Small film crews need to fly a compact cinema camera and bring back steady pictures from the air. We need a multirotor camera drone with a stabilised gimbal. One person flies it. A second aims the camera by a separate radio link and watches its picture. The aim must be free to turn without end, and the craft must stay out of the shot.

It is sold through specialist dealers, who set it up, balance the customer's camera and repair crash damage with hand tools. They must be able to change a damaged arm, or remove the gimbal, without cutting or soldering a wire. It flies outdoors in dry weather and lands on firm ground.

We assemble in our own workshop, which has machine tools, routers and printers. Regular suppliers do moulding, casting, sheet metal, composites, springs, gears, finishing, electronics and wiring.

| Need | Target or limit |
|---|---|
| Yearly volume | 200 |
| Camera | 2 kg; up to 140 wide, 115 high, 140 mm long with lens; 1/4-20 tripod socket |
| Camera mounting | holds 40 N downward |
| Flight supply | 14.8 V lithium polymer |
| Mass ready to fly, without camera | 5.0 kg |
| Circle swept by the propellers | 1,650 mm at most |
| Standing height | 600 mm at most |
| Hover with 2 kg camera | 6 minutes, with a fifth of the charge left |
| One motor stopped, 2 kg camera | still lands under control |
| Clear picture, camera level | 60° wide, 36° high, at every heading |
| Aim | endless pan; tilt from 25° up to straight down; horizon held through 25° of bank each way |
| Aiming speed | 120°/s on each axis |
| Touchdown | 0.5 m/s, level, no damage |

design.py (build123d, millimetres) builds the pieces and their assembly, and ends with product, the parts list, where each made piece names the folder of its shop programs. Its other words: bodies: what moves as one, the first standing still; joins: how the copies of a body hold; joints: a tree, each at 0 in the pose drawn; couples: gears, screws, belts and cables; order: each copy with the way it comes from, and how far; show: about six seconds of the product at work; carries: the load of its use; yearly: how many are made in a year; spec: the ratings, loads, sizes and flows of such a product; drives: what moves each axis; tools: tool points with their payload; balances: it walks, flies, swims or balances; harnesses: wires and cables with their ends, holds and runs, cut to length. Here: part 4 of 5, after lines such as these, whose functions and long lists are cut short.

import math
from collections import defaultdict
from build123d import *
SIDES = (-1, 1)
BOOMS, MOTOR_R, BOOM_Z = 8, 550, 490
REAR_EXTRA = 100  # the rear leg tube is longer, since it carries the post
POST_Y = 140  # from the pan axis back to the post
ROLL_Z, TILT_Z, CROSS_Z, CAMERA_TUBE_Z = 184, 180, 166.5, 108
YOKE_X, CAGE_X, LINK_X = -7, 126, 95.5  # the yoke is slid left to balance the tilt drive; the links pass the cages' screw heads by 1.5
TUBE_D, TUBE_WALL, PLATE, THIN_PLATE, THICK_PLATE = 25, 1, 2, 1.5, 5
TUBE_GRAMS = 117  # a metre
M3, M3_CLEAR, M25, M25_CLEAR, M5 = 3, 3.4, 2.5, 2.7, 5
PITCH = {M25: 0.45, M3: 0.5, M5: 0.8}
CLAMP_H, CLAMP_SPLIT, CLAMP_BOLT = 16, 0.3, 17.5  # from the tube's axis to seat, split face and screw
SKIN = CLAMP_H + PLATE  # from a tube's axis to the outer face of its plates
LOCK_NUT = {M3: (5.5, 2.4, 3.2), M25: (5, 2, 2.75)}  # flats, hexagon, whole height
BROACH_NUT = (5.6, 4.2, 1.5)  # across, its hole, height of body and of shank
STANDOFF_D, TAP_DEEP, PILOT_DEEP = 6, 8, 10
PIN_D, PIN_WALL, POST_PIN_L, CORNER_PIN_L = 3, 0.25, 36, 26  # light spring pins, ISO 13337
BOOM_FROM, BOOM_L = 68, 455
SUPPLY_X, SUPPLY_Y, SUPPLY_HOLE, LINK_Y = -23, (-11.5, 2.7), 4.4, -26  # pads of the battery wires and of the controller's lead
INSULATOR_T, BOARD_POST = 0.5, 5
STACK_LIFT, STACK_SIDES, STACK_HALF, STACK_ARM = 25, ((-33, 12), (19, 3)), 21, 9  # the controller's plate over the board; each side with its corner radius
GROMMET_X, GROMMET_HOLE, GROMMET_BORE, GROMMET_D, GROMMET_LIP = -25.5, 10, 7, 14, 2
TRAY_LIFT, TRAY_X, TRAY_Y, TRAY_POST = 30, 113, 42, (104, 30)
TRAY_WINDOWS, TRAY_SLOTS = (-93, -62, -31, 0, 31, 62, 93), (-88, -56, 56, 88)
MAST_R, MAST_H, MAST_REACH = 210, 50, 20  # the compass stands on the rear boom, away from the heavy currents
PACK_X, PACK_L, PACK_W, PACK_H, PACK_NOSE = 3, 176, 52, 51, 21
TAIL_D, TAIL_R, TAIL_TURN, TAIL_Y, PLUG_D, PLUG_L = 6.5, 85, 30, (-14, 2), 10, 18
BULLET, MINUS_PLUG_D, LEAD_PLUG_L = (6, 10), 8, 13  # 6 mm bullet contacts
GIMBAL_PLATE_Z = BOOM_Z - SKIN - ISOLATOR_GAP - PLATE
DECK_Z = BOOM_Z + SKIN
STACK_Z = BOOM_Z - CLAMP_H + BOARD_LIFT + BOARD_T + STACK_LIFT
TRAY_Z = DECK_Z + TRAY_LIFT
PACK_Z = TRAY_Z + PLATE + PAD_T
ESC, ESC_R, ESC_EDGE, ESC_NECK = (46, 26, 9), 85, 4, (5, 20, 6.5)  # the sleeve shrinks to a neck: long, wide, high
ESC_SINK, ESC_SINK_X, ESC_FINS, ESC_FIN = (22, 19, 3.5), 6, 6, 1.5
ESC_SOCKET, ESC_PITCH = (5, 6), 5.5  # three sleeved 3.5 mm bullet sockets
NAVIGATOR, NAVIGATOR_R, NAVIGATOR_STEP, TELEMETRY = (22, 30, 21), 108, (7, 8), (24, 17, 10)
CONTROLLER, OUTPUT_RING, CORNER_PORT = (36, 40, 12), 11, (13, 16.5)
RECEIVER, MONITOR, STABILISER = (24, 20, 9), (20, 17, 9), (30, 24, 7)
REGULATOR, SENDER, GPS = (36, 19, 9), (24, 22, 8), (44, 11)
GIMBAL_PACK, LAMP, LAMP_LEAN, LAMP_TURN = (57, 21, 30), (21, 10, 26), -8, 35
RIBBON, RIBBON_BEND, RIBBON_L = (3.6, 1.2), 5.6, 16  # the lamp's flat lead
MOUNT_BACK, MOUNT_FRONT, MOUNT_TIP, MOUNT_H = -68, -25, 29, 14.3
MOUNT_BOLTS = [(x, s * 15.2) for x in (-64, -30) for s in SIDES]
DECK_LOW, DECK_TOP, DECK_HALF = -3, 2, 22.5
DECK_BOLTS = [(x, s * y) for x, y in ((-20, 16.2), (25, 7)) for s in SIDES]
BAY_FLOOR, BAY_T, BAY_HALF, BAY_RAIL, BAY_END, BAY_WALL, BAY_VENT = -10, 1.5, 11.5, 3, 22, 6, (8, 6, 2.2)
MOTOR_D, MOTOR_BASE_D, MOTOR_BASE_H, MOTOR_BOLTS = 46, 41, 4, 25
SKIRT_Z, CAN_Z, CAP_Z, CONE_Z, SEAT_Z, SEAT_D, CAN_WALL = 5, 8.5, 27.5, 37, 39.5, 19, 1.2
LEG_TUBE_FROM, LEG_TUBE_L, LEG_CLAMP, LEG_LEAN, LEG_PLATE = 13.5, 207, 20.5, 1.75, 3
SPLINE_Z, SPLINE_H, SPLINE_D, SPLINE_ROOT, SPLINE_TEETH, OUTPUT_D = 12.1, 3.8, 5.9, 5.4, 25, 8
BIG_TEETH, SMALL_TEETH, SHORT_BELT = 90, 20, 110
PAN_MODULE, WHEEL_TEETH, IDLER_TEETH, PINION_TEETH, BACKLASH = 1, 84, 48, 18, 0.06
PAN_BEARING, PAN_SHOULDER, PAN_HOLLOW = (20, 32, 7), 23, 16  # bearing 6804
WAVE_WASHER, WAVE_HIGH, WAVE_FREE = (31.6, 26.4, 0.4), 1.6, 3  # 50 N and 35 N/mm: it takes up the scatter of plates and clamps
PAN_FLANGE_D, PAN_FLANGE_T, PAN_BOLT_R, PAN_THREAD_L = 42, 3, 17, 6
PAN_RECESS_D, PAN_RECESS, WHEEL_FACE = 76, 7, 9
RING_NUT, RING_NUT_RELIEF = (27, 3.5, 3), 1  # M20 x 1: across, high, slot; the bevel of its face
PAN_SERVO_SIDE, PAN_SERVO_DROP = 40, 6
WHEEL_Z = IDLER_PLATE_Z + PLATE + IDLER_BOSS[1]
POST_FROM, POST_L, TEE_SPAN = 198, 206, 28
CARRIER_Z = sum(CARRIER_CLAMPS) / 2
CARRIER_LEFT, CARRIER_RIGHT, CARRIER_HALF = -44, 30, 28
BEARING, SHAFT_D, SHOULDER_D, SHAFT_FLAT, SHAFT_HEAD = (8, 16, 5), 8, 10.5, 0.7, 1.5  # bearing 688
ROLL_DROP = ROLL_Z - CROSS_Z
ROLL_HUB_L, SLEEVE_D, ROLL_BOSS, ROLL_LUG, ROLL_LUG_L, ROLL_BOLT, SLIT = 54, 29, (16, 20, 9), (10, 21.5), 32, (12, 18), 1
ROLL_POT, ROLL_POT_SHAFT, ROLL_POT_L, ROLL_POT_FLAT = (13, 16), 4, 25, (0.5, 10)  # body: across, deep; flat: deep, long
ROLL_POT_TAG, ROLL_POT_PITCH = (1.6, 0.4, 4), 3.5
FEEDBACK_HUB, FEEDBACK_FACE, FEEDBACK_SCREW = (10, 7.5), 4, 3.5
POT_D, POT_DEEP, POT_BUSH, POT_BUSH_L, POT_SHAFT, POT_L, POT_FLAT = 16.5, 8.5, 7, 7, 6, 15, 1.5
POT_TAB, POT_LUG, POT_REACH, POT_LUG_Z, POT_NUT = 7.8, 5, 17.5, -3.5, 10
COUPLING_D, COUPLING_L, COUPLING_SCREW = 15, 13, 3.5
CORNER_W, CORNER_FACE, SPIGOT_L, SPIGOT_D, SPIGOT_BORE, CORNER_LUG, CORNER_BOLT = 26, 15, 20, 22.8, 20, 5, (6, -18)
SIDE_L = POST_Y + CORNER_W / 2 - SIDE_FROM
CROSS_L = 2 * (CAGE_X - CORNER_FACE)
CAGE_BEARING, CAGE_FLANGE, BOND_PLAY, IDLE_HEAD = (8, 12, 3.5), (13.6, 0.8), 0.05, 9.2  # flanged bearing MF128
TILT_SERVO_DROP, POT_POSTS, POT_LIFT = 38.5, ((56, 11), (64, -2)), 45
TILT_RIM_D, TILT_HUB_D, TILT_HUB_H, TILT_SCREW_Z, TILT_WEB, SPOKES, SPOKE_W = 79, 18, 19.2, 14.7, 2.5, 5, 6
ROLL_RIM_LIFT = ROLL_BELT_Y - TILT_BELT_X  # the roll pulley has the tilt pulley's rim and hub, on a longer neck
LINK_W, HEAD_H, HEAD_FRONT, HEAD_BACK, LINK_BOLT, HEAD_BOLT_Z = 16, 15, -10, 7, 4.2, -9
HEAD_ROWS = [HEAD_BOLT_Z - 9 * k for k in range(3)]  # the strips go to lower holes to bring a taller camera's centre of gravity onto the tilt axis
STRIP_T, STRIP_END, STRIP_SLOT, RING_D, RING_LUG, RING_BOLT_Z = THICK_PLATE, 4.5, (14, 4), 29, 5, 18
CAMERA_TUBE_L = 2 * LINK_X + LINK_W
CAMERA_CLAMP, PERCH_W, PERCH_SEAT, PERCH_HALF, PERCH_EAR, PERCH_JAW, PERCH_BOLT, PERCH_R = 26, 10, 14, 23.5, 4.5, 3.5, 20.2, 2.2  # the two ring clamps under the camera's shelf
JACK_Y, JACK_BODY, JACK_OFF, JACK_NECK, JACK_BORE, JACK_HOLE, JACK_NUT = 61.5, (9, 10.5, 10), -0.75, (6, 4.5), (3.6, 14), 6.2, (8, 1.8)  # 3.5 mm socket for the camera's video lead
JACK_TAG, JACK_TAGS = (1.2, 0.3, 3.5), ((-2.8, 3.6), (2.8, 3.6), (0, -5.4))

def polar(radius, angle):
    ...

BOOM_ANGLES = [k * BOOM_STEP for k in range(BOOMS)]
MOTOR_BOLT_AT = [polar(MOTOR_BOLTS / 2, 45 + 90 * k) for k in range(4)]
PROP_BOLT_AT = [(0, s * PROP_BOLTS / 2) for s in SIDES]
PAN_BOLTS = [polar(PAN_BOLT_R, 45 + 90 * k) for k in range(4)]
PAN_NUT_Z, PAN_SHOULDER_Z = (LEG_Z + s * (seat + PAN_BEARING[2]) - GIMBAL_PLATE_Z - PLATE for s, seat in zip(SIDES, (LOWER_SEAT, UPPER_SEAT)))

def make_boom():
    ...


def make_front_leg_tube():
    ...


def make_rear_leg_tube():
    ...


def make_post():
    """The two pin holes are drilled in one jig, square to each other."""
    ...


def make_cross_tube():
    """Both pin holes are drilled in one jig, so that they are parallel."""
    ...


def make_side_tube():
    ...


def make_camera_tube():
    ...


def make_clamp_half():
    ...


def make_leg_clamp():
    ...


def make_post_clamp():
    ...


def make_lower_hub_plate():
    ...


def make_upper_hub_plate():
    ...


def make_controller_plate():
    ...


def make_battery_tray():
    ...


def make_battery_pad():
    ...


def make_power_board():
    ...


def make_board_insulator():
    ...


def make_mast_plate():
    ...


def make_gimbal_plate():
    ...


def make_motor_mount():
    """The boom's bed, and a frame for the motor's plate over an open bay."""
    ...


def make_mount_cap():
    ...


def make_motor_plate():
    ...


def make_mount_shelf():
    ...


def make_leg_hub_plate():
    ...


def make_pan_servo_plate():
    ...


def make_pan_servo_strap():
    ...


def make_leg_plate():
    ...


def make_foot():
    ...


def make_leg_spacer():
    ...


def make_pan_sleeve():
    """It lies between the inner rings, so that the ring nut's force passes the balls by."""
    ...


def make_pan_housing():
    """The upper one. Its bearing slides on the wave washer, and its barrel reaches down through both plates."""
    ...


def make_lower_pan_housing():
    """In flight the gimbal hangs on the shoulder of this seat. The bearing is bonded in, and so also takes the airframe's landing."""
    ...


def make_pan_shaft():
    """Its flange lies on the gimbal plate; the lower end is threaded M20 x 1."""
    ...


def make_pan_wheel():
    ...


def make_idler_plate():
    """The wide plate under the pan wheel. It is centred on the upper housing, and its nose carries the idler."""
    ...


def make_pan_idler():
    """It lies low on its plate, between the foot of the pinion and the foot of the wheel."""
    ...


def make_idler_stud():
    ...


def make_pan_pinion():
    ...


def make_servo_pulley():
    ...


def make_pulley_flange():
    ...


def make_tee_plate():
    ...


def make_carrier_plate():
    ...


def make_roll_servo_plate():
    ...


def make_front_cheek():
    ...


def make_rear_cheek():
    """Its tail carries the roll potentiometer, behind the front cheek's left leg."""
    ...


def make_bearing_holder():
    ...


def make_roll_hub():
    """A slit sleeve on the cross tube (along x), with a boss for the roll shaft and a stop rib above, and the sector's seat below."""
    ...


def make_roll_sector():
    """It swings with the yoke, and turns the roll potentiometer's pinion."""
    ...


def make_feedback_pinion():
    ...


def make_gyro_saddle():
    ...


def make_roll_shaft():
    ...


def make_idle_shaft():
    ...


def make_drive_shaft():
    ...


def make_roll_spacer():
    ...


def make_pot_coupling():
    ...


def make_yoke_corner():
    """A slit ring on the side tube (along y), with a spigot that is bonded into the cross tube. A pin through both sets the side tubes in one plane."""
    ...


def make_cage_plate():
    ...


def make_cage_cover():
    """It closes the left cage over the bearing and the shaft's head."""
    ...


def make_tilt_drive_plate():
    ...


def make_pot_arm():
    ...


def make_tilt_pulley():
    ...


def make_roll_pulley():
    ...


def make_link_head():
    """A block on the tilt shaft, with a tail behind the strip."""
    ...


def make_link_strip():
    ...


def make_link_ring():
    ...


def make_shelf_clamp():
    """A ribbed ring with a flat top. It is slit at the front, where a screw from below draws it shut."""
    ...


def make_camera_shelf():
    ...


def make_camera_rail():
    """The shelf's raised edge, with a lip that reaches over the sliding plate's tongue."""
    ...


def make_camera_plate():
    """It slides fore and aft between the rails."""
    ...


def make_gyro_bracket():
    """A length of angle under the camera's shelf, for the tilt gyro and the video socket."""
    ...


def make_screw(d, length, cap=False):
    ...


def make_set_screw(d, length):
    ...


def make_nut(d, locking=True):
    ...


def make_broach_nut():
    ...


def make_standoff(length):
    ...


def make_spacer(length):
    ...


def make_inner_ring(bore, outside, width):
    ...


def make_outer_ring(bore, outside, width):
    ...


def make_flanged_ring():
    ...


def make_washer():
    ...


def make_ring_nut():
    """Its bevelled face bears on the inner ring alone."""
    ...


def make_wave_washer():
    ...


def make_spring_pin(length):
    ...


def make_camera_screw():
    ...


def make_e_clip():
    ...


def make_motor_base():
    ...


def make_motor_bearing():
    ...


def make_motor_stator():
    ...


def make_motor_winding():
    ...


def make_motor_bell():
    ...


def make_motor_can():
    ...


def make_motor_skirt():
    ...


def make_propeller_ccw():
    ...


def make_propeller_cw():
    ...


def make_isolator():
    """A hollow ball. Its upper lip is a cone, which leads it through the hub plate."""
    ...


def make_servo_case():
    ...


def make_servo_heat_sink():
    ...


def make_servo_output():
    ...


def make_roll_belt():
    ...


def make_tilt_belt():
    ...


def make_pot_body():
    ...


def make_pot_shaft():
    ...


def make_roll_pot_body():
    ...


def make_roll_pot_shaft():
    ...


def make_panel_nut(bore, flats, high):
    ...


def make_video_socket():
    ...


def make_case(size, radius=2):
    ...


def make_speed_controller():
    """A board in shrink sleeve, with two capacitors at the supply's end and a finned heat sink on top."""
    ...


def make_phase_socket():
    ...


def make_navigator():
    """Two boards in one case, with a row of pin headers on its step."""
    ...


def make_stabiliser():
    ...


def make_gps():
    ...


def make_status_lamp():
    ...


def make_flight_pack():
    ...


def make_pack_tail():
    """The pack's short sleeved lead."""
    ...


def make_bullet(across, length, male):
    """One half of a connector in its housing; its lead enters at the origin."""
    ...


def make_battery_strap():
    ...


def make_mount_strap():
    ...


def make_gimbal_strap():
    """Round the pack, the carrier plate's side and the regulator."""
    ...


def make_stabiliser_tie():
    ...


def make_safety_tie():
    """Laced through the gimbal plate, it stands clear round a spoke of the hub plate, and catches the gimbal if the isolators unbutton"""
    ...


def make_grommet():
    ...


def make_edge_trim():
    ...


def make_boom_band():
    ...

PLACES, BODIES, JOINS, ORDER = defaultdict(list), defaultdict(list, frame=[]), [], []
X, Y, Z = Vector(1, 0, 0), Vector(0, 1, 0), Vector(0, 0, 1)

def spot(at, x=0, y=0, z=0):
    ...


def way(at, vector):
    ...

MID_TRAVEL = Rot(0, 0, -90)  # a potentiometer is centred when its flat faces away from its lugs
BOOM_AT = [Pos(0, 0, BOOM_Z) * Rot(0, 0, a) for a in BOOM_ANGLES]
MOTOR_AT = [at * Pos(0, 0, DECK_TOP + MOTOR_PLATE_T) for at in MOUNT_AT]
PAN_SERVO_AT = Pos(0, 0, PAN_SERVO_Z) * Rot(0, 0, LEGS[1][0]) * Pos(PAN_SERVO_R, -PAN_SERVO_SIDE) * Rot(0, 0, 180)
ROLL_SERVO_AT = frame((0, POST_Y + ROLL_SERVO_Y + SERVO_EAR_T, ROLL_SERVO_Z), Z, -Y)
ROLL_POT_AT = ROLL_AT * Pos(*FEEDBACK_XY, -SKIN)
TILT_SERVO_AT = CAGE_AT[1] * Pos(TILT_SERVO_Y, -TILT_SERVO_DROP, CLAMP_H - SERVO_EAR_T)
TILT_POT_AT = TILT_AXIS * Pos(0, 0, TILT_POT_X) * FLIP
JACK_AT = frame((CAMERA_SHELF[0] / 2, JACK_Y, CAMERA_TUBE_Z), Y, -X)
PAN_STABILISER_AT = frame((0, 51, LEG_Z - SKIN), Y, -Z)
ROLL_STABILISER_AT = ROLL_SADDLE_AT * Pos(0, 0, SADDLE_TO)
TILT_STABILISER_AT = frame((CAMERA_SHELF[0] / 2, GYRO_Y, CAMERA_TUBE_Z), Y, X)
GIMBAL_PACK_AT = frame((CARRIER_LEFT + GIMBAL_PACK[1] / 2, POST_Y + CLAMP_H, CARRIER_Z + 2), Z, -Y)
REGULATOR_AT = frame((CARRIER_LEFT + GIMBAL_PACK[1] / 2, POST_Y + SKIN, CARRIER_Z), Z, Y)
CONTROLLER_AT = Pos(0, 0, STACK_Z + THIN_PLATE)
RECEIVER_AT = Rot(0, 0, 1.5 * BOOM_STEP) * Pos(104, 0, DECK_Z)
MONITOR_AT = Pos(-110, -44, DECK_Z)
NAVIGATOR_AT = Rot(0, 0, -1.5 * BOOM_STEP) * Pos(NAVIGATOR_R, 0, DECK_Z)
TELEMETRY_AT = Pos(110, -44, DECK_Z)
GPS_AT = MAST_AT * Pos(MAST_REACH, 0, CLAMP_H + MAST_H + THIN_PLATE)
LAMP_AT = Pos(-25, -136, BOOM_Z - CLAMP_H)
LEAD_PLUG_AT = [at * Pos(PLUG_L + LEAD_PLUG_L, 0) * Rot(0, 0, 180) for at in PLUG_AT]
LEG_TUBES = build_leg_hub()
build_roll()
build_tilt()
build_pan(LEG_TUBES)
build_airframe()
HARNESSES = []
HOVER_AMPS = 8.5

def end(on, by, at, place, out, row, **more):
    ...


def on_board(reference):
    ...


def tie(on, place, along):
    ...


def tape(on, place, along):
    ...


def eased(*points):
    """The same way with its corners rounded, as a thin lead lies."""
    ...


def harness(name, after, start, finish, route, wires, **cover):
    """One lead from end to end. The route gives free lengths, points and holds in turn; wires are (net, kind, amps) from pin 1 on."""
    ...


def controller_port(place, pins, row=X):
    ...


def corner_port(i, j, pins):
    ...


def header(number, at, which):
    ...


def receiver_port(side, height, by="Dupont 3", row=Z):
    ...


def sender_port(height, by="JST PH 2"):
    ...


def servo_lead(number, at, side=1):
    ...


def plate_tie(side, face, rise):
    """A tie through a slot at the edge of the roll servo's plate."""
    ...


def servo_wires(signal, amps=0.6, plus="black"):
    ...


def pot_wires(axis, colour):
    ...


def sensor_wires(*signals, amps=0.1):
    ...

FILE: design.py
def wire_airframe():
    inner, outer, middle = ESC_R - ESC[0] / 2, ESC_R + ESC[0] / 2, SKIN + ESC[2] / 2
    bundle = SKIN + ESC[2] + ESC_SINK[2] + 3.5
    through_boom = [(MOTOR_R - 45, 0, 2), (MOTOR_R / 2, 0, -4), (BOOM_FROM + 12, 0, 0), (61, -6, 1), (52, -17, 8), (50, -20, SKIN), (55, -21, 31), (70, -11, 38)]
    last = "Flight controller-1"
    for k, at in enumerate(BOOM_AT, 1):
        esc = f"Speed controller-{k}"
        harness(f"Motor {k} leads", last, end(f"Motor base-{k}", "lead", MOTOR_AT[k - 1], (-MOTOR_BASE_D / 2, 0, MOTOR_BASE_H / 2), -X, Y),
                end(f"Black phase socket-{k}", "bullet", at, (outer + ESC_SOCKET[1], 0, middle), X, Y, pitch=ESC_PITCH),
                [532, *[spot(at, *p) for p in through_boom], tie(esc, spot(at, ESC_R + ESC_SINK_X, 0, bundle), way(at, X)), 72, spot(at, 114, 0, 36), spot(at, 131, 0, 37), spot(at, 139, 0, 30)],
                [(f"M{k}_{phase}", "AWG18 silicone black", HOVER_AMPS) for phase in "UVW"], cover="braid")
        harness(f"Motor {k} supply", last, on_board(f"J{k}"), end(esc, "lead", at, (inner, 0, middle), -X, Y), [30],
                [("GND", "AWG16 silicone black", HOVER_AMPS), ("VBAT", "AWG16 silicone red", HOVER_AMPS)])
        harness(f"Motor {k} signal", last, end(esc, "lead", at, (inner, 9, middle), -X, Y), controller_port(polar(OUTPUT_RING, BOOM_ANGLES[k - 1]), 2, Vector(way(at, Y))),
                [65, spot(at, 48, 11, 30), spot(at, 34, 9, 39), spot(at, 18, 3, 41)], [(f"PWM{k}", "AWG26 black", 0.01), ("GND", "AWG26 black", 0.01)], cover="twisted")
    harness("Controller supply", last, on_board("J11"), corner_port(1, -1, 3), [65, (0, LINK_Y, DECK_Z), (5, LINK_Y, DECK_Z + 17), (11, -21, DECK_Z + 22)], sensor_wires("VSENSE", amps=0.9))
    harness("Receiver lead", last, end("Receiver-2", "JST GH 3", RECEIVER_AT, (-RECEIVER[0] / 2, 0, RECEIVER[2] / 2), -X, Y), corner_port(1, 1, 3),
            [85, (31, 64, DECK_Z + 20), (22, 42, DECK_Z + 26), (15, 23, DECK_Z + 24)], sensor_wires("SBUS"))
    harness("Navigator lead", last, end("Navigator-1", "JST GH 4", NAVIGATOR_AT, (-NAVIGATOR[0] / 2, -6, 14), -X, Y, keyed="numbered sleeve"),
            end("Flight controller-1", "JST GH 4", CONTROLLER_AT, (CONTROLLER[0] / 2, -12, CONTROLLER[2] / 2), X, Y),
            [100, (32, -62, DECK_Z + 20), (40, -40, DECK_Z + 18), (36, -18, DECK_Z + 8)], sensor_wires("NAV_TX", "NAV_RX", amps=0.2), cover="braid")
    harness("Telemetry lead", last, end("Navigator-1", "JST GH 4", NAVIGATOR_AT, (-4, NAVIGATOR[1] / 2, 17), Y, X, keyed="numbered sleeve"),
            end("Telemetry radio-1", "JST GH 4", TELEMETRY_AT, (-TELEMETRY[0] / 2, 0, TELEMETRY[2] / 2), -X, Y),
            [80, (66, -84, DECK_Z + 24), (76, -64, DECK_Z + 24), (81, -47, DECK_Z + 14)], sensor_wires("TEL_TX", "TEL_RX"), cover="twisted")
    harness("Lamp lead", last, end("Status lamp-1", "lead", LAMP_AT, (0, RIBBON_BEND + RIBBON_L, RIBBON[1] / 2), Y, X), corner_port(-1, -1, 3),
            [140, (-30, -98, BOOM_Z - 6), (-34, -82, DECK_Z), (-34, -64, DECK_Z + 20), (-22, -40, DECK_Z + 26), (-15, -23, DECK_Z + 24)], sensor_wires("LAMP"))
    harness("GPS lead", "GPS-1", end("GPS-1", "JST GH 6", GPS_AT, (-GPS[0] / 2, 0, 4), -X, Y), {**corner_port(-1, 1, 6), "after": last},
            [85, (0, 186, 540), tie("Boom-3", (-8, 160, BOOM_Z + 12), -Y), 60, (-24, 134, 511), tape("Upper hub plate-1", (-27, 112, DECK_Z + 1.6), -Y),
             115, (-27, 80, TRAY_Z - 12), (-28, 48, TRAY_Z - 5), (-17, 24, TRAY_Z - 5)], sensor_wires("TX", "RX", "SCL", "SDA"))
    nose = Pos(PACK_X - PACK_L / 2, 0, PACK_Z + PACK_H / 2)
    harness("Balance lead", "Battery strap-1", end("Flight pack-1", "lead", nose, (0, -20, 0), -X, Z),
            end("Cell monitor-1", "JST XH 5", MONITOR_AT, (-6, 0, MONITOR[2]), Z, Y), [75, (-104, -28, 559), (-117, -39, 544)],
            [(f"CELL{k}", f"AWG22 silicone {colour}", 0.01) for k, colour in enumerate(("black", "white", "yellow", "blue", "red"))])
    # Plus and minus run side by side in one braid, so that their fields cancel.
    ends, runs, wires = {}, [{"via": ["inner", 37, "tray"], "cover": "braid"}], []
    for pole, pad, net, colour, at, y in zip(("Plus", "Minus"), ("J9", "J10"), ("VBAT", "GND"), ("red", "black"), LEAD_PLUG_AT, SUPPLY_Y):
        ends[pad] = {**on_board(pad), "after": "Power board-1"}
        ends[pole] = end(f"{pole} plug-1", "bullet", at, (0, 0, 0), -X, Y, drawn=f"{pole} lead plug-1", amps=100, mm2=10, keyed="pin and socket", fitted_in_place=True, after=f"{pole} lead plug-1")
        runs += [[pad, 74, (GROMMET_X, y, STACK_Z), (GROMMET_X - 2, y, DECK_Z + 11), "inner"], ["tray", 140, (-150, 14 + y, 517), (-176, 26 + y, 528), pole]]
        wires.append([net, f"{pad}.1", f"{pole}.1", f"AWG8 silicone {colour}", BOOMS * HOVER_AMPS])
    holds = {"inner": {"at": [-56, 4, TRAY_Z - 7], "along": [-0.9, 0.4, 0]}, "tray": tie("Battery tray-1", (TRAY_SLOTS[0], 20, TRAY_Z - 7), -X) | {"after": "Battery tray-1"}}
    HARNESSES.append({"name": "Pack leads", "after": last, "ends": ends, "holds": holds, "runs": runs, "wires": wires})


def wire_gimbal():
    last, cross_top = "Gimbal strap-1", CROSS_Z + TUBE_D / 2 + 2
    pan, tilt, roll = (1, PAN_STABILISER_AT), (2, TILT_STABILISER_AT), (3, ROLL_STABILISER_AT)
    harness("Gimbal pack lead", last, end("Gimbal pack-1", "lead", GIMBAL_PACK_AT, (-GIMBAL_PACK[0] / 2, 0, 20), -X, Y), end("Regulator-1", "XT30", REGULATOR_AT, (-REGULATOR[0] / 2, 0, REGULATOR[2] / 2), -X, Y),
            [43, (-34, 149, 212)], [("0V", "AWG20 silicone black", 2), ("+7V4", "AWG20 silicone red", 2)])
    harness("Regulator lead", last, end("Regulator-1", "lead", REGULATOR_AT, (REGULATOR[0] / 2, 0, REGULATOR[2] / 2), X, Y), receiver_port(1, 6.5, "XT30", X),
            [124, (-34, 170, 292), (-31, 171, 334), (-28, 172, 376)], [("0V", "AWG20 silicone black", 2.3), ("+6V", "AWG20 silicone red", 2.3)])
    harness("Video supply", last, receiver_port(-1, 2, "Dupont 2"), sender_port(6), [105, (-14, 104, 375), (14, 104, 378), (34, 118, 380), (38, 133, 379)],
            [("0V", "AWG26 black", 0.4), ("+6V", "AWG26 red", 0.4)])
    harness("Pan bus", last, receiver_port(-1, 8), header(*pan, 3), [70, (-16, 90, 373), (-4, 70, 375)], servo_wires("BUS", plus="red"))
    harness("Roll bus", last, receiver_port(1, -2), header(*roll, 3),
            [130, (-25, 180, 360), (-24, 183, 310), plate_tie(-1, -1, 4), 125, (-27, 187, 232), (-36, 190, 212), (-47, 198, 190), (-49, 190, 169)], servo_wires("BUS"))
    harness("Pan servo lead", last, header(*pan, 1), servo_lead(3, PAN_SERVO_AT),
            [102, (2, 54, 368), (6, 68, 360), (14, 98, 354), (17, 112, 352), (12, 123, 352), tape("Post-1", (0, POST_Y - TUBE_D / 2 - 1.7, 352), -X),
             226, (-14, 122, 350), (-30, 118, 344), (-47, 114, 342), (-68, 106, 342), (-83, 96, 345), (-88, 85, 353), (-83, 72, 365), (-73, 56, 377), (-65, 38, 387), (-66, 18, 395), (-74, 4, 401)], servo_wires("PAN_PWM"), cover="bonded", dressed=True)
    harness("Roll servo lead", last, servo_lead(1, ROLL_SERVO_AT), header(*roll, 0),
            [85, (-8, 210, 290), (-20, 196, 282), plate_tie(-1, 1, -4), 150, (-28, 195, 228), (-45, 195, 218), (-72, 194, 213), (-79, 195, 190), (-73, 189, 170)], servo_wires("ROLL_PWM"))
    harness("Roll feedback", last, end("Roll pot body-1", "solder", ROLL_POT_AT, (0, 0, -ROLL_POT[1] - ROLL_POT_TAG[2]), -Z, X, pitch=ROLL_POT_PITCH), servo_lead(1, ROLL_SERVO_AT, -1),
            [270, *eased((-10, 192, 134), (-4, 206, 144), (10, 212, 162), (33, 213, 186), (44, 213, 205), (56, 211, 220), (75, 208, 203), (84, 203, 226), (67, 197, 262), (42, 194, 243), (31, 193, 268), (22, 193, 264)),
             plate_tie(1, 1, 0), 67, *eased((21, 194, 238), (18, 199, 222), (7, 210, 214), (1, 215, 218))], pot_wires("ROLL", "red"), cover="twisted", dressed=True)
    harness("Tilt feedback", last, end("Pot body-1", "solder", TILT_POT_AT * MID_TRAVEL, (0, -POT_REACH, POT_LUG_Z), -Y, X, pitch=POT_LUG), servo_lead(2, TILT_SERVO_AT, -1),
            [116, *eased((186, 0, 151), (172, 0, 145), (167, 0, 131), (150, 0, 129), (120, 8, 135), (110, 22, 141))], pot_wires("TILT", "black"), cover="twisted", dressed=True)

    # One loom crosses roll and tilt, with a loop for each: the bus to the tilt gyro, its output back to the tilt servo, and the camera's video.
    tags = {str(pin): spot(JACK_AT, *JACK_TAGS[k], -JACK_BODY[2] - JACK_TAG[2]) for pin, k in ((1, 0), (2, 2))}
    ends = {"bus": receiver_port(-1, -4), "sender": sender_port(-4, "JST GH 2"), "servo": servo_lead(2, TILT_SERVO_AT), "in": header(*tilt, 3), "out": header(*tilt, 1),
            "socket": end("Video socket-1", "solder", JACK_AT, (0, 0, -JACK_BODY[2] - JACK_TAG[2]), -Z, Y, pins=tags)}
    holds = {"post": tie("Carrier plate-1", (CARRIER_RIGHT + 2, POST_Y + CLAMP_H, CARRIER_Z + 10), -Z), "yoke": tie("Cross tube-1", (66, POST_Y, cross_top), X),
             "link": tie("Link head-2", (YOKE_X + LINK_X - 4, 2.4, 151), -Z), "fork": {"at": [76, 26, 124], "along": [-0.4, 0.8, -0.4]}}
    runs = [["bus", 186, (-8, 104, 366), (24, 112, 362), (33, 140, 354), (33, 151, 308), "post"], ["sender", 118, (40, 146, 360), (39, 149, 310), "post"],
            {"via": ["post", 130, (42, 150, 225), (40, 140, 195), "yoke", 185, (88, 120, 195), (88, 60, 190), (86, 22, 169), "link", 46, "fork"], "cover": "sleeve"},
            ["yoke", 110, (92, 128, 180), (100, 112, 160), "servo"], ["fork", 45, "in"], ["fork", 36, "out"], ["fork", 55, "socket"]]
    wires = [[net, f"{a}.{pin}", f"{b}.{pin}", "AWG26 silicone black", amps] for a, b, signal in (("bus", "in", "BUS"), ("out", "servo", "TILT_PWM")) for pin, (net, _, amps) in enumerate(servo_wires(signal), 1)]
    video = {"kind": "1x0.05 screened flex cable", "d": 1.6, "from": "socket", "to": "sender", "cores": [["VIDEO", "1", "1", "white", 0.01], ["0V", "2", "2", "screen", 0.01]]}
    HARNESSES.append({"name": "Cradle loom", "after": last, "ends": ends, "holds": holds, "runs": runs, "wires": wires, "cables": [video]})


wire_gimbal()
wire_airframe()

# ---- Parts list
LAMINATE, ALLOY, HARD_ALLOY, ACETAL = "phenolic laminate", "aluminium 6061-T6", "aluminium 7075-T6", "acetal (POM)"
NYLON, ANGLE_ALLOY, BRONZE, EPOXY_LAMINATE = "PA6-GF30", "aluminium 6063-T6", "phosphor bronze", "G10 laminate"
CARBON, BLACK = "#1b1b1d plastic", "black plastic"
ANODISED, ORANGE_ANODISED, BLUE_ANODISED, BRIGHT_ANODISED = "black anodised", "#d9590a anodised", "#5574b0 anodised", "#c4c4c2 anodised"
MOTOR = "brushless outrunner motor 4014, 450 KV, 14.8 V 20 A, shaft 4"
SERVO = "hobby servo standard 60 g, digital, metal gears, turns on and on, input for an outside potentiometer, 6 V, 1.2 N m"
POT = "rotary potentiometer 16 mm, 5k linear, D shaft 15, M7"
ROLL_POT_NAME = "three-turn precision potentiometer 13 mm, 5k linear, D shaft 4 x 25, M7"
SPEED_CONTROLLER = "brushless speed controller 40 A, 2 to 6 cells, sleeved"
FLANGED_BEARING = "flanged ball bearing MF128ZZ, 8 x 12 x 3.5"
PACK = "lithium polymer battery pack 4S 14.8 V 10 Ah 25C, with balance lead and 6 mm bullet plugs"
PROPELLER = "carbon laminate propeller 15 x 5.5, balanced, bore 4, two holes 12 apart"
ISOLATOR = "hollow silicone damper ball 19 x 18 for 10 mm holes, 3 N/mm"

def thread(d, start, end, pitch=None, male=False):
    return {"male": male, "d": d, "pitch": pitch or PITCH[d], "from": list(start), "to": list(end)}


def made(folder, material, finish, threads=()):
    return {"folder": folder, "material": material, "finish": finish, **({"threads": threads} if threads else {})}


def bought(name, material, finish, grams, **more):
    return {"bought": name, "material": material, "finish": finish, "grams": grams, **more}


def carbon_tube(length, ordered="cut"):
    name = f"roll-wrapped carbon fibre tube {TUBE_D} x {TUBE_D - 2 * TUBE_WALL}, twill over lengthwise and 45 degree plies, clear epoxy finish, {length:g} long, supplied {ordered}"
    return bought(name, "carbon fibre", CARBON, round(TUBE_GRAMS * length / 1000, 1))


def standoff(length, finish):
    return bought(f"aluminium round spacer M3 x {length}, threaded, outside 6", "aluminium", finish, round(0.06 * length, 1), threads=[thread(M3, (0, 0, 0), (0, 0, length))])


def lock_nut(finish):
    return bought("low-profile lock nut M3 with nylon ring, 5.5 x 3.2", HARD_ALLOY, finish, 0.15, threads=[thread(M3, (0, 0, 0), (0, 0, LOCK_NUT[M3][2]))])


def copies(piece, shape):
    return [at * shape for at in PLACES[piece]]


PAN_SHAFT_THREADS = [thread(PAN_BEARING[0], (0, 0, PAN_NUT_Z - PAN_THREAD_L), (0, 0, PAN_NUT_Z + 1), 1, True)]
PAN_WHEEL_THREADS = [thread(M3, (x, y, PAN_RECESS), (x, y, GIMBAL_PLATE_Z - WHEEL_Z)) for x, y in PAN_BOLTS]
FEEDBACK_THREADS = [thread(M3, (ROLL_POT_SHAFT / 2, 0, FEEDBACK_SCREW), (FEEDBACK_HUB[0] / 2, 0, FEEDBACK_SCREW))]
SHELF_CLAMP_THREADS = [thread(M3, (0, s * PERCH_BOLT, PERCH_SEAT), (0, s * PERCH_BOLT, z)) for s, z in zip(SIDES, (SLIT / 2, PERCH_SEAT - PERCH_EAR))]
MOUNT_THREADS = [thread(M25, (x, y, DECK_TOP), (x, y, DECK_LOW if MOUNT_FRONT < x < BAY_END else DECK_TOP - TAP_DEEP)) for x, y in MOUNT_BOLTS + DECK_BOLTS]
ROLL_HUB_THREADS = [thread(M3, (s * ROLL_BOLT[0], SLIT / 2, -ROLL_BOLT[1]), (s * ROLL_BOLT[0], ROLL_LUG[0] / 2, -ROLL_BOLT[1])) for s in SIDES] + [thread(M5, (0, 0, ROLL_DROP + SHAFT_D / 2), (0, 0, ROLL_DROP + ROLL_BOSS[2]))]
POT_COUPLING_THREADS = [thread(M3, (d / 2, 0, z), (COUPLING_D / 2, 0, z)) for d, z in ((SHAFT_D, COUPLING_SCREW), (POT_SHAFT, COUPLING_L - COUPLING_SCREW))]
YOKE_CORNER_THREADS = [thread(M3, (-SLIT / 2, s * CORNER_BOLT[0], CORNER_BOLT[1]), (-TAP_DEEP, s * CORNER_BOLT[0], CORNER_BOLT[1])) for s in SIDES]
TILT_PULLEY_THREADS, ROLL_PULLEY_THREADS = ([thread(M5, (SHAFT_D / 2, 0, z), (TILT_HUB_D / 2, 0, z))] for z in (TILT_SCREW_Z, TILT_SCREW_Z + ROLL_RIM_LIFT))
LINK_HEAD_THREADS = [thread(M3, (s * LINK_BOLT, -RING_LUG, z), (s * LINK_BOLT, HEAD_BACK if z == HEAD_BOLT_Z else 0, z)) for z in HEAD_ROWS for s in SIDES] + [thread(M5, (0, 0, SHAFT_D / 2), (0, 0, HEAD_H))]
LINK_RING_THREADS = [thread(M3, (s * LINK_BOLT, SLIT / 2, RING_BOLT_Z), (s * LINK_BOLT, RING_LUG, RING_BOLT_Z)) for s in SIDES]

ROTORS = [f"rotor {k + 1}" for k in range(BOOMS)]
BELT_RATIO, PAN_RATIO = BIG_TEETH / SMALL_TEETH, WHEEL_TEETH / PINION_TEETH
FULL_THRUST, CAMERA_WEIGHT = 18, 20  # N
SERVO_TORQUE, SERVO_SPEED = 1.2, 750  # N m at stall, degrees a second
BELT_EFFICIENCY, GEAR_EFFICIENCY = 0.92, 0.9


def hinge(name, on, moves, at, axis, **more):
    return {"name": name, "type": "hinge", "on": on, "moves": moves, "at": at, "axis": list(axis), **more}


def servo_drive(joint, number, ratio=BELT_RATIO, efficiency=BELT_EFFICIENCY):
    peak = SERVO_TORQUE * ratio * efficiency
    return {"joint": joint, "by": [f"Servo case-{number}", f"Servo output-{number}"], "rated": round(peak / 3, 1), "peak": round(peak, 1), "speed": round(SERVO_SPEED / ratio)}


def flying(turns, seconds, **gimbal):
    return {"move": {**{name: 360 * turns * (1 if k % 2 else -1) for k, name in enumerate(ROTORS)}, **gimbal}, "seconds": seconds, "steady": True}


if __name__ == "__main__":
    motor_mount, mount_cap = make_motor_mount(), make_mount_cap()
    assembly = Compound(children=[
        *copies("Boom", make_boom()),  # Boom
        *copies("Front leg tube", make_front_leg_tube()),  # Front leg tube
        *copies("Rear leg tube", make_rear_leg_tube()),  # Rear leg tube
        *copies("Post", make_post()),  # Post
        *copies("Cross tube", make_cross_tube()),  # Cross tube
        *copies("Side tube", make_side_tube()),  # Side tube
        *copies("Camera tube", make_camera_tube()),  # Camera tube
        *copies("Lower hub plate", make_lower_hub_plate()),  # Lower hub plate
        *copies("Upper hub plate", make_upper_hub_plate()),  # Upper hub plate
        *copies("Controller plate", make_controller_plate()),  # Controller plate
        *copies("Battery tray", make_battery_tray()),  # Battery tray
        *copies("Mast plate", make_mast_plate()),  # Mast plate
        *copies("Gimbal plate", make_gimbal_plate()),  # Gimbal plate
        *copies("Motor plate", make_motor_plate()),  # Motor plate
        *copies("Mount shelf", make_mount_shelf()),  # Mount shelf
        *copies("Leg hub plate", make_leg_hub_plate()),  # Leg hub plate
        *copies("Pan servo plate", make_pan_servo_plate()),  # Pan servo plate
        *copies("Pan servo strap", make_pan_servo_strap()),  # Pan servo strap
        *copies("Leg plate", make_leg_plate()),  # Leg plate
        *copies("Tee plate", make_tee_plate()),  # Tee plate
        *copies("Carrier plate", make_carrier_plate()),  # Carrier plate
        *copies("Roll servo plate", make_roll_servo_plate()),  # Roll servo plate
        *copies("Front cheek", make_front_cheek()),  # Front cheek
        *copies("Rear cheek", make_rear_cheek()),  # Rear cheek
        *copies("Idler plate", make_idler_plate()),  # Idler plate
        *copies("Cage plate", make_cage_plate()),  # Cage plate
        *copies("Tilt drive plate", make_tilt_drive_plate()),  # Tilt drive plate
        *copies("Pot arm", make_pot_arm()),  # Pot arm
        *copies("Link strip", make_link_strip()),  # Link strip
        *copies("Camera plate", make_camera_plate()),  # Camera plate
        *copies("Camera shelf", make_camera_shelf()),  # Camera shelf
        *copies("Camera rail", make_camera_rail()),  # Camera rail
        *copies("Shelf clamp", make_shelf_clamp()),  # Shelf clamp
        *copies("Cage cover", make_cage_cover()),  # Cage cover
        *copies("Clamp half", make_clamp_half()),  # Clamp half
        *copies("Yellow clamp half", make_clamp_half()),  # Yellow clamp half
        *copies("Leg clamp", make_leg_clamp()),  # Leg clamp
        *copies("Post clamp", make_post_clamp()),  # Post clamp
        *copies("Battery pad", make_battery_pad()),  # Battery pad
        *copies("Power board", make_power_board()),  # Power board
        *copies("Board insulator", make_board_insulator()),  # Board insulator
        *copies("Gyro saddle", make_gyro_saddle()),  # Gyro saddle
        *copies("Gyro bracket", make_gyro_bracket()),  # Gyro bracket
        *copies("Motor mount", motor_mount),  # Motor mount
        *copies("Orange motor mount", motor_mount),  # Orange motor mount
        *copies("Mount cap", mount_cap),  # Mount cap
        *copies("Orange mount cap", mount_cap),  # Orange mount cap
        *copies("Foot", make_foot()),  # Foot
        *copies("Leg spacer", make_leg_spacer()),  # Leg spacer
        *copies("Pan wheel", make_pan_wheel()),  # Pan wheel
        *copies("Pan idler", make_pan_idler()),  # Pan idler
        *copies("Pan pinion", make_pan_pinion()),  # Pan pinion
        *copies("Idler stud", make_idler_stud()),  # Idler stud
        *copies("Pan sleeve", make_pan_sleeve()),  # Pan sleeve
        *copies("Pan housing", make_pan_housing()),  # Pan housing
        *copies("Lower pan housing", make_lower_pan_housing()),  # Lower pan housing
        *copies("Bearing holder", make_bearing_holder()),  # Bearing holder
        *copies("Roll spacer", make_roll_spacer()),  # Roll spacer
        *copies("Blue bearing holder", make_bearing_holder()),  # Blue bearing holder
        *copies("Roll sector", make_roll_sector()),  # Roll sector
        *copies("Feedback pinion", make_feedback_pinion()),  # Feedback pinion
        *copies("Pan shaft", make_pan_shaft()),  # Pan shaft
        *copies("Servo pulley", make_servo_pulley()),  # Servo pulley
        *copies("Pulley flange", make_pulley_flange()),  # Pulley flange
        *copies("Roll shaft", make_roll_shaft()),  # Roll shaft
        *copies("Idle shaft", make_idle_shaft()),  # Idle shaft
        *copies("Drive shaft", make_drive_shaft()),  # Drive shaft
        *copies("Roll hub", make_roll_hub()),  # Roll hub
        *copies("Pot coupling", make_pot_coupling()),  # Pot coupling
        *copies("Yoke corner", make_yoke_corner()),  # Yoke corner
        *copies("Roll pulley", make_roll_pulley()),  # Roll pulley
        *copies("Tilt pulley", make_tilt_pulley()),  # Tilt pulley
        *copies("Link head", make_link_head()),  # Link head
        *copies("Link ring", make_link_ring()),  # Link ring
        *copies("Motor base", make_motor_base()),  # Motor base
        *copies("Motor stator", make_motor_stator()),  # Motor stator
        *copies("Motor winding", make_motor_winding()),  # Motor winding
        *copies("Motor bearing", make_motor_bearing()),  # Motor bearing
        *copies("Motor bell", make_motor_bell()),  # Motor bell
        *copies("Motor can", make_motor_can()),  # Motor can
        *copies("Motor skirt", make_motor_skirt()),  # Motor skirt
        *copies("Propeller CW", make_propeller_cw()),  # Propeller CW
        *copies("Propeller CCW", make_propeller_ccw()),  # Propeller CCW
        *copies("Blue isolator", make_isolator()),  # Blue isolator
        *copies("Black isolator", make_isolator()),  # Black isolator
        *copies("Servo case", make_servo_case()),  # Servo case
        *copies("Servo heat sink", make_servo_heat_sink()),  # Servo heat sink
        *copies("Servo output", make_servo_output()),  # Servo output
        *copies("Roll belt", make_roll_belt()),  # Roll belt
        *copies("Tilt belt", make_tilt_belt()),  # Tilt belt
        *copies("Pot body", make_pot_body()),  # Pot body
        *copies("Pot shaft", make_pot_shaft()),  # Pot shaft
        *copies("Roll pot body", make_roll_pot_body()),  # Roll pot body
        *copies("Roll pot shaft", make_roll_pot_shaft()),  # Roll pot shaft
        *copies("Pot nut", make_panel_nut(POT_BUSH, POT_NUT, 2.5)),  # Pot nut
        *copies("Video socket", make_video_socket()),  # Video socket
        *copies("Socket nut", make_panel_nut(JACK_NECK[0], *JACK_NUT)),  # Socket nut
        *copies("Bearing outer ring", make_outer_ring(*BEARING)),  # Bearing outer ring
        *copies("Bearing inner ring", make_inner_ring(*BEARING)),  # Bearing inner ring
        *copies("Cage bearing outer ring", make_flanged_ring()),  # Cage bearing outer ring
        *copies("Cage bearing inner ring", make_inner_ring(*CAGE_BEARING)),  # Cage bearing inner ring
        *copies("Pan bearing outer ring", make_outer_ring(*PAN_BEARING)),  # Pan bearing outer ring
        *copies("Pan bearing inner ring", make_inner_ring(*PAN_BEARING)),  # Pan bearing inner ring
        *copies("Wave washer", make_wave_washer()),  # Wave washer
        *copies("Flight pack", make_flight_pack()),  # Flight pack
        *copies("Pack tail", make_pack_tail()),  # Pack tail
        *copies("Plus plug", make_bullet(PLUG_D, PLUG_L, False)),  # Plus plug
        *copies("Minus plug", make_bullet(MINUS_PLUG_D, PLUG_L, True)),  # Minus plug
        *copies("Plus lead plug", make_bullet(PLUG_D, LEAD_PLUG_L, True)),  # Plus lead plug
        *copies("Minus lead plug", make_bullet(PLUG_D, LEAD_PLUG_L, False)),  # Minus lead plug
        *copies("Speed controller", make_speed_controller()),  # Speed controller
        *copies("Blue phase socket", make_phase_socket()),  # Blue phase socket
        *copies("Black phase socket", make_phase_socket()),  # Black phase socket
        *copies("Red phase socket", make_phase_socket()),  # Red phase socket
        *copies("Navigator", make_navigator()),  # Navigator
        *copies("Telemetry radio", make_case(TELEMETRY)),  # Telemetry radio
        *copies("Flight controller", make_case(CONTROLLER)),  # Flight controller
        *copies("Receiver", make_case(RECEIVER)),  # Receiver
        *copies("Cell monitor", make_case(MONITOR)),  # Cell monitor
        *copies("GPS", make_gps()),  # GPS
        *copies("Status lamp", make_status_lamp()),  # Status lamp
        *copies("Stabiliser", make_stabiliser()),  # Stabiliser
        *copies("Regulator", make_case(REGULATOR)),  # Regulator
        *copies("Video sender", make_case(SENDER)),  # Video sender
        *copies("Gimbal pack", make_case(GIMBAL_PACK, 5)),  # Gimbal pack
        *copies("Battery strap", make_battery_strap()),  # Battery strap
        *copies("Mount strap", make_mount_strap()),  # Mount strap
        *copies("Boom band", make_boom_band()),  # Boom band
        *copies("Stabiliser tie", make_stabiliser_tie()),  # Stabiliser tie
        *copies("Standoff 25", make_standoff(STACK_LIFT)),  # Standoff 25
        *copies("Standoff 30", make_standoff(TRAY_LIFT)),  # Standoff 30
        *copies("Standoff 45", make_standoff(POT_LIFT)),  # Standoff 45
        *copies("Standoff 50", make_standoff(MAST_H)),  # Standoff 50
        *copies("Board post", make_standoff(BOARD_POST)),  # Board post
        *copies("Cage spacer", make_standoff(2 * CLAMP_H)),  # Cage spacer
        *copies("Safety tie", make_safety_tie()),  # Safety tie
        *copies("Gimbal strap", make_gimbal_strap()),  # Gimbal strap
        *copies("Grommet", make_grommet()),  # Grommet
        *copies("Edge trim", make_edge_trim()),  # Edge trim
        *copies("Broach nut", make_broach_nut()),  # Broach nut
        *copies("Spacer 6", make_spacer(PAN_SERVO_DROP)),  # Spacer 6
        *copies("Ring nut", make_ring_nut()),  # Ring nut
        *copies("Post pin", make_spring_pin(POST_PIN_L)),  # Post pin
        *copies("Corner pin", make_spring_pin(CORNER_PIN_L)),  # Corner pin
        *copies("Camera screw", make_camera_screw()),  # Camera screw
        *copies("Camera screw clip", make_e_clip()),  # Camera screw clip
        *copies("Screw M3x5", make_screw(M3, 5)),  # Screw M3x5
        *copies("Screw M3x8", make_screw(M3, 8)),  # Screw M3x8
        *copies("Screw M3x10", make_screw(M3, 10)),  # Screw M3x10
        *copies("Screw M3x12", make_screw(M3, 12)),  # Screw M3x12
        *copies("Screw M3x14", make_screw(M3, 14)),  # Screw M3x14
        *copies("Screw M3x16", make_screw(M3, 16)),  # Screw M3x16
        *copies("Screw M3x20", make_screw(M3, 20)),  # Screw M3x20
        *copies("Screw M3x25", make_screw(M3, 25)),  # Screw M3x25
        *copies("Screw M3x40", make_screw(M3, 40, cap=True)),  # Screw M3x40
        *copies("Bright screw M3x40", make_screw(M3, 40, cap=True)),  # Bright screw M3x40
        *copies("Bright screw M3x45", make_screw(M3, 45, cap=True)),  # Bright screw M3x45
        *copies("Screw M3x45", make_screw(M3, 45, cap=True)),  # Screw M3x45
        *copies("Screw M2.5x12", make_screw(M25, 12, cap=True)),  # Screw M2.5x12
        *copies("Cap screw", make_screw(M25, 12, cap=True)),  # Cap screw
        *copies("Plate screw", make_screw(M25, 6)),  # Plate screw
        *copies("Set screw M3x4", make_set_screw(M3, 4)),  # Set screw M3x4
        *copies("Set screw M3x6", make_set_screw(M3, 6)),  # Set screw M3x6
        *copies("Set screw M5x6", make_set_screw(M5, 6)),  # Set screw M5x6
        *copies("Set screw M5x12", make_set_screw(M5, 12)),  # Set screw M5x12
        *copies("Lock nut M3", make_nut(M3)),  # Lock nut M3
        *copies("Nut M3", make_nut(M3, locking=False)),  # Nut M3
        *copies("Washer M3", make_washer()),  # Washer M3
        *copies("Lock nut M2.5", make_nut(M25)),  # Lock nut M2.5
        *copies("Orange lock nut", make_nut(M3)),  # Orange lock nut
    ])

product = {
    "name": "Cinema octocopter with three-axis gimbal",
    "yearly": 200,
    "pieces": {
        "Boom": carbon_tube(BOOM_L),
        "Front leg tube": carbon_tube(LEG_TUBE_L),
        "Rear leg tube": carbon_tube(LEG_TUBE_L + REAR_EXTRA),
        "Post": carbon_tube(POST_L, "cut and jig-drilled"),
        "Cross tube": carbon_tube(CROSS_L, "cut and jig-drilled"),
        "Side tube": carbon_tube(SIDE_L),
        "Camera tube": carbon_tube(CAMERA_TUBE_L),
        "Lower hub plate": made("lower_hub_plate", EPOXY_LAMINATE, CARBON),
        "Upper hub plate": made("upper_hub_plate", EPOXY_LAMINATE, CARBON),
        "Controller plate": made("controller_plate", LAMINATE, CARBON),
        "Battery tray": made("battery_tray", LAMINATE, CARBON),
        "Mast plate": made("mast_plate", LAMINATE, CARBON),
        "Gimbal plate": made("gimbal_plate", EPOXY_LAMINATE, CARBON),
        "Motor plate": made("motor_plate", EPOXY_LAMINATE, CARBON),
        "Mount shelf": made("mount_shelf", LAMINATE, CARBON),
        "Leg hub plate": made("leg_hub_plate", LAMINATE, CARBON),
        "Pan servo plate": made("pan_servo_plate", EPOXY_LAMINATE, CARBON),
        "Pan servo strap": made("pan_servo_strap", LAMINATE, CARBON),
        "Leg plate": made("leg_plate", EPOXY_LAMINATE, CARBON),
        "Tee plate": made("tee_plate", LAMINATE, CARBON),
        "Carrier plate": made("carrier_plate", LAMINATE, CARBON),
        "Roll servo plate": made("roll_servo_plate", LAMINATE, CARBON),
        "Front cheek": made("front_cheek", LAMINATE, CARBON),
        "Rear cheek": made("rear_cheek", LAMINATE, CARBON),
        "Idler plate": made("idler_plate", EPOXY_LAMINATE, CARBON),
        "Cage plate": made("cage_plate", LAMINATE, CARBON),
        "Tilt drive plate": made("tilt_drive_plate", EPOXY_LAMINATE, CARBON),
        "Pot arm": made("pot_arm", LAMINATE, CARBON),
        "Link strip": made("link_strip", EPOXY_LAMINATE, CARBON),
        "Camera plate": made("camera_plate", EPOXY_LAMINATE, CARBON),
        "Camera shelf": made("camera_shelf", LAMINATE, CARBON),
        "Camera rail": made("camera_rail", ALLOY, "aluminium"),
        "Shelf clamp": made("shelf_clamp", ALLOY, ANODISED, SHELF_CLAMP_THREADS),
        "Cage cover": made("cage_cover", ACETAL, BLACK),
        "Clamp half": made("clamp_half", NYLON, BLACK),
        "Yellow clamp half": made("clamp_half", NYLON, "#f0bd12 plastic"),
        "Leg clamp": made("leg_clamp", NYLON, BLACK),
        "Post clamp": made("post_clamp", NYLON, BLACK),
        "Battery pad": made("battery_pad", "foam", "black rubber"),  # firm closed-cell EPDM sponge
        "Power board": made("power_board", "FR4", BLACK),
        "Board insulator": made("board_insulator", "PET", BLACK),
        "Gyro saddle": made("gyro_saddle", "PA12", BLACK),
        "Gyro bracket": made("gyro_bracket", ANGLE_ALLOY, ANODISED),
        "Motor mount": made("motor_mount", ALLOY, ANODISED, MOUNT_THREADS),
        "Orange motor mount": made("motor_mount", ALLOY, ORANGE_ANODISED, MOUNT_THREADS),
        "Mount cap": made("mount_cap", ALLOY, ANODISED),
        "Orange mount cap": made("mount_cap", ALLOY, ORANGE_ANODISED),
        "Foot": made("foot", ACETAL, BLACK),
        "Leg spacer": made("leg_spacer", ACETAL, BLACK),
        "Pan wheel": made("pan_wheel", HARD_ALLOY, ANODISED, PAN_WHEEL_THREADS),
        "Pan idler": made("pan_idler", HARD_ALLOY, ANODISED),
        "Pan pinion": made("pan_pinion", HARD_ALLOY, "aluminium"),
        "Idler stud": made("idler_stud", BRONZE, "bronze"),
        "Pan sleeve": made("pan_sleeve", ALLOY, ANODISED),
        "Pan housing": made("pan_housing", ALLOY, ANODISED),
        "Lower pan housing": made("lower_pan_housing", ALLOY, ANODISED),
        "Bearing holder": made("bearing_holder", ALLOY, ANODISED),
        "Roll spacer": made("roll_spacer", ALLOY, ANODISED),
        "Blue bearing holder": made("bearing_holder", ALLOY, BLUE_ANODISED),
        "Roll sector": made("roll_sector", HARD_ALLOY, BLUE_ANODISED),
        "Feedback pinion": made("feedback_pinion", ALLOY, ANODISED, FEEDBACK_THREADS),
        "Pan shaft": made("pan_shaft", HARD_ALLOY, ANODISED, PAN_SHAFT_THREADS),
        "Servo pulley": made("servo_pulley", ALLOY, "aluminium"),
        "Pulley flange": made("pulley_flange", ALLOY, "aluminium"),
        "Roll shaft": made("roll_shaft", HARD_ALLOY, ANODISED),
        "Idle shaft": made("idle_shaft", HARD_ALLOY, "aluminium"),
        "Drive shaft": made("drive_shaft", HARD_ALLOY, "aluminium"),
        "Roll hub": made("roll_hub", ALLOY, ANODISED, ROLL_HUB_THREADS),
        "Pot coupling": made("pot_coupling", ALLOY, ANODISED, POT_COUPLING_THREADS),
        "Yoke corner": made("yoke_corner", ALLOY, ANODISED, YOKE_CORNER_THREADS),
        "Roll pulley": made("roll_pulley", ALLOY, ANODISED, ROLL_PULLEY_THREADS),
        "Tilt pulley": made("tilt_pulley", ALLOY, ANODISED, TILT_PULLEY_THREADS),
        "Link head": made("link_head", ALLOY, ANODISED, LINK_HEAD_THREADS),
        "Link ring": made("link_ring", ALLOY, ANODISED, LINK_RING_THREADS),
        "Motor base": bought(MOTOR, "aluminium", ANODISED, 12, threads=[thread(M3, (x, y, 0), (x, y, MOTOR_BASE_H)) for x, y in MOTOR_BOLT_AT]),
        "Motor stator": bought(MOTOR, "electrical steel", "steel", 42),
        "Motor winding": bought(MOTOR, "copper", "copper", 26),
        "Motor bearing": bought(MOTOR, "steel", "steel", 1),
        "Motor bell": bought(MOTOR, "aluminium", "aluminium", 15, threads=[thread(M3, (x, y, SEAT_Z), (x, y, SEAT_Z - 5.5)) for x, y in PROP_BOLT_AT]),
        "Motor can": bought(MOTOR, "steel", "black paint", 31),
        "Motor skirt": bought(MOTOR, "aluminium", "aluminium", 2),
        "Propeller CW": bought(PROPELLER + ", clockwise", "carbon fibre", CARBON, 21),
        "Propeller CCW": bought(PROPELLER + ", anticlockwise", "carbon fibre", CARBON, 21),
        "Blue isolator": bought(ISOLATOR + ", blue", "silicone", "#0f6088 rubber", 3),
        "Black isolator": bought(ISOLATOR + ", black", "silicone", "black rubber", 3),
        "Servo case": bought(SERVO, "PA6-GF30", BLACK, 52),
        "Servo heat sink": bought(SERVO, "aluminium", ORANGE_ANODISED, 6),
        "Servo output": bought(SERVO, "steel", "steel", 2, threads=[thread(M3, (0, 0, SPLINE_Z + SPLINE_H), (0, 0, SPLINE_Z + SPLINE_H - 6.5))]),
        "Roll belt": bought(f"timing belt HTD 3M, 6 wide, endless, {SHORT_BELT} teeth", "rubber", "black rubber", 5, flexible=True),
        "Tilt belt": bought(f"timing belt HTD 3M, 6 wide, endless, {SHORT_BELT} teeth", "rubber", "black rubber", 5, flexible=True),
        "Pot body": bought(POT, "zinc steel", "zinc steel", 6.5, threads=[thread(POT_BUSH, (0, 0, 1), (0, 0, POT_BUSH_L), 0.75, True)]),
        "Pot shaft": bought(POT, "aluminium", "aluminium", 1.2),
        "Roll pot body": bought(ROLL_POT_NAME, "PBT-GF30", BLACK, 6.5, threads=[thread(POT_BUSH, (0, 0, 1), (0, 0, POT_BUSH_L), 0.75, True)]),
        "Roll pot shaft": bought(ROLL_POT_NAME, "stainless steel", "stainless steel", 2.4),
        "Pot nut": bought("panel nut M7x0.75", "brass", "nickel", 0.8, threads=[thread(POT_BUSH, (0, 0, PLATE), (0, 0, PLATE + 2.5), 0.75)]),
        "Video socket": bought("audio jack socket 3.5 mm, stereo, panel", NYLON, BLACK, 1.2, threads=[thread(JACK_NECK[0], (0, 0, 0), (0, 0, JACK_NECK[1]), 0.5, True)]),
        "Socket nut": bought("panel nut M6x0.5", "brass", "nickel", 0.4, threads=[thread(JACK_NECK[0], (0, 0, PLATE), (0, 0, PLATE + JACK_NUT[1]), 0.5)]),
        "Bearing outer ring": {"bought": "BEARING 688", "finish": "blackened steel", "grams": 2.8},
        "Bearing inner ring": {"bought": "BEARING 688", "grams": 1.2},
        "Cage bearing outer ring": bought(FLANGED_BEARING, "steel", "steel", 0.8),
        "Cage bearing inner ring": bought(FLANGED_BEARING, "steel", "steel", 0.4),
        "Pan bearing outer ring": {"bought": "BEARING 6804", "finish": "blackened steel", "grams": 12},
        "Pan bearing inner ring": {"bought": "BEARING 6804", "grams": 6},
        "Wave washer": bought(f"wave spring washer for a 32 mm bearing, 31.6 x 26.4 x 0.4, {WAVE_FREE} high when free, 50 N", "spring steel", "steel", 0.7, flexible=True),
        "Flight pack": bought(PACK, "lithium polymer cells in PVC", "#0a62c4 plastic", 905),
        "Pack tail": bought(PACK, "copper in PVC", BLACK, 4),
        "Plus plug": bought(PACK, "PA6", "#d81e24 plastic", 6),
        "Minus plug": bought(PACK, "PA6", BLACK, 6),
        "Plus lead plug": bought("sprung bullet plug 6 mm, 100 A, with anti-spark tip, in a red housing", "brass in PA6", "#d81e24 plastic", 5),
        "Minus lead plug": bought("bullet socket 6 mm, 100 A, in a black housing", "brass in PA6", BLACK, 3),
        "Speed controller": bought(SPEED_CONTROLLER, "FR4", BLACK, 22),
        "Blue phase socket": bought(SPEED_CONTROLLER, "brass in PVC", "#3b78b8 plastic", 0.4),
        "Black phase socket": bought(SPEED_CONTROLLER, "brass in PVC", BLACK, 0.4),
        "Red phase socket": bought(SPEED_CONTROLLER, "brass in PVC", "#d81e24 plastic", 0.4),
        "Navigator": bought("navigation module for waypoints, 5 V 0.1 A", "ABS", BLACK, 12),
        "Telemetry radio": bought("telemetry radio 2.4 GHz with chip aerial, 5 V 0.1 A", "ABS", BLACK, 5),
        "Flight controller": bought("flight controller 5 V 2 W, 8 outputs, with gyros, accelerometers and barometer", "ABS", BLACK, 25),
        "Receiver": bought("radio receiver 2.4 GHz, serial bus, 4 to 8.4 V, 0.1 A", "ABS", BLACK, 7),
        "Cell monitor": bought("low-voltage alarm for the balance lead of a 4S 14.8 V pack", "ABS", BLACK, 5),
        "GPS": bought("satellite receiver with compass, 5 V 0.1 A", "ABS", BLACK, 20),
        "Status lamp": bought("status LED module on its cable, 5 V 0.5 W", "PC", "#8e8e8c plastic", 8),
        "Stabiliser": bought("one-axis servo stabiliser module with gyro, 6 V", "ABS", BLACK, 9),
        "Regulator": bought("switching regulator 6 V 8 A with low-voltage cut-out", "ABS", BLACK, 12),
        "Video sender": bought("video sender 5.8 GHz 400 mW with patch aerial, 6 V 0.4 A", "aluminium", ANODISED, 12),

        "Gimbal pack": bought("lithium polymer battery pack 2S 7.4 V 1000 mAh with protection board and thermistor", "lithium polymer cells in PVC", BLACK, 58),
        "Battery strap": bought("hook-and-loop strap 20 x 300", "fabric", "black fabric", 5, flexible=True),
        "Mount strap": bought("hook-and-loop strap 25 x 150", "fabric", "#c8142c fabric", 3, flexible=True),
        "Boom band": bought("self-adhesive orientation tape, 56 wide", "PVC", "#f5351a plastic", 1, flexible=True),
        "Stabiliser tie": bought("cable tie 2.5 x 160, nylon, 80 N", "pa66", BLACK, 0.4, flexible=True),
        "Standoff 25": standoff(STACK_LIFT, ANODISED),
        "Standoff 30": standoff(TRAY_LIFT, ANODISED),
        "Standoff 45": standoff(POT_LIFT, ANODISED),
        "Standoff 50": standoff(MAST_H, ANODISED),
        "Board post": bought("nylon round spacer M3 x 5, threaded, outside 6", "pa66", BLACK, 0.1, threads=[thread(M3, (0, 0, 0), (0, 0, BOARD_POST))]),
        "Cage spacer": standoff(2 * CLAMP_H, "aluminium"),
        "Safety tie": bought("cable tie 3.6 x 200, nylon, 180 N", "pa66", BLACK, 0.8, flexible=True),
        "Gimbal strap": bought("hook-and-loop strap 20 x 200", "fabric", "black fabric", 3, flexible=True),
        "Grommet": bought("rubber grommet for a 10 mm hole, 10 x 7, 1.5 mm panel", "rubber", "black rubber", 0.7, flexible=True),
        "Edge trim": bought("rubber grommet strip for a 2 mm panel, 375 long", "rubber", "black rubber", 2.6, flexible=True),
        "Broach nut": bought("broaching nut M3 for laminates, knurled, for a 4.2 hole", "steel", "zinc steel", 0.3, threads=[thread(M3, (0, 0, -BROACH_NUT[2]), (0, 0, BROACH_NUT[2]))]),
        "Spacer 6": bought("aluminium round spacer M3 x 6, plain, outside 6", "aluminium", ANODISED, 0.3),
        "Ring nut": bought("slotted ring or lock nut M20x1, 4 slots, 27 x 3.5, face bevelled to 23", "steel", "blackened steel", 7, threads=[thread(PAN_BEARING[0], (0, 0, 0), (0, 0, RING_NUT[1]), 1)]),
        "Post pin": bought("slotted spring pin ISO 13337 3 x 36, light duty", "stainless spring steel", "blackened steel", 0.6, flexible=True),
        "Corner pin": bought("slotted spring pin ISO 13337 3 x 26, light duty", "stainless spring steel", "blackened steel", 0.4, flexible=True),
        "Camera screw": bought("captive camera thumb screw 1/4-20", "aluminium", "nickel", 5),
        "Camera screw clip": {"bought": "DIN6799 5"},
        "Screw M3x5": {"bought": "ISO7380 M3x5", "finish": "blackened steel"},
        "Screw M3x8": {"bought": "ISO7380 M3x8", "finish": "blackened steel"},
        "Screw M3x10": {"bought": "ISO7380 M3x10", "finish": "blackened steel"},
        "Screw M3x12": {"bought": "ISO7380 M3x12", "finish": "stainless steel"},
        "Screw M3x14": {"bought": "ISO7380 M3x14", "finish": "blackened steel"},
        "Screw M3x16": {"bought": "ISO7380 M3x16", "finish": "blackened steel"},
        "Screw M3x20": {"bought": "ISO7380 M3x20", "finish": "stainless steel"},
        "Screw M3x25": {"bought": "ISO7380 M3x25", "finish": "blackened steel"},
        "Screw M3x40": {"bought": "ISO4762 M3x40", "material": HARD_ALLOY, "finish": ANODISED},  # the nylon clamps' screws have rolled threads, waxed where a lock nut runs
        "Bright screw M3x40": {"bought": "ISO4762 M3x40", "material": HARD_ALLOY, "finish": BRIGHT_ANODISED},
        "Bright screw M3x45": {"bought": "ISO4762 M3x45", "material": HARD_ALLOY, "finish": BRIGHT_ANODISED},
        "Screw M3x45": {"bought": "ISO4762 M3x45", "finish": "stainless steel"},
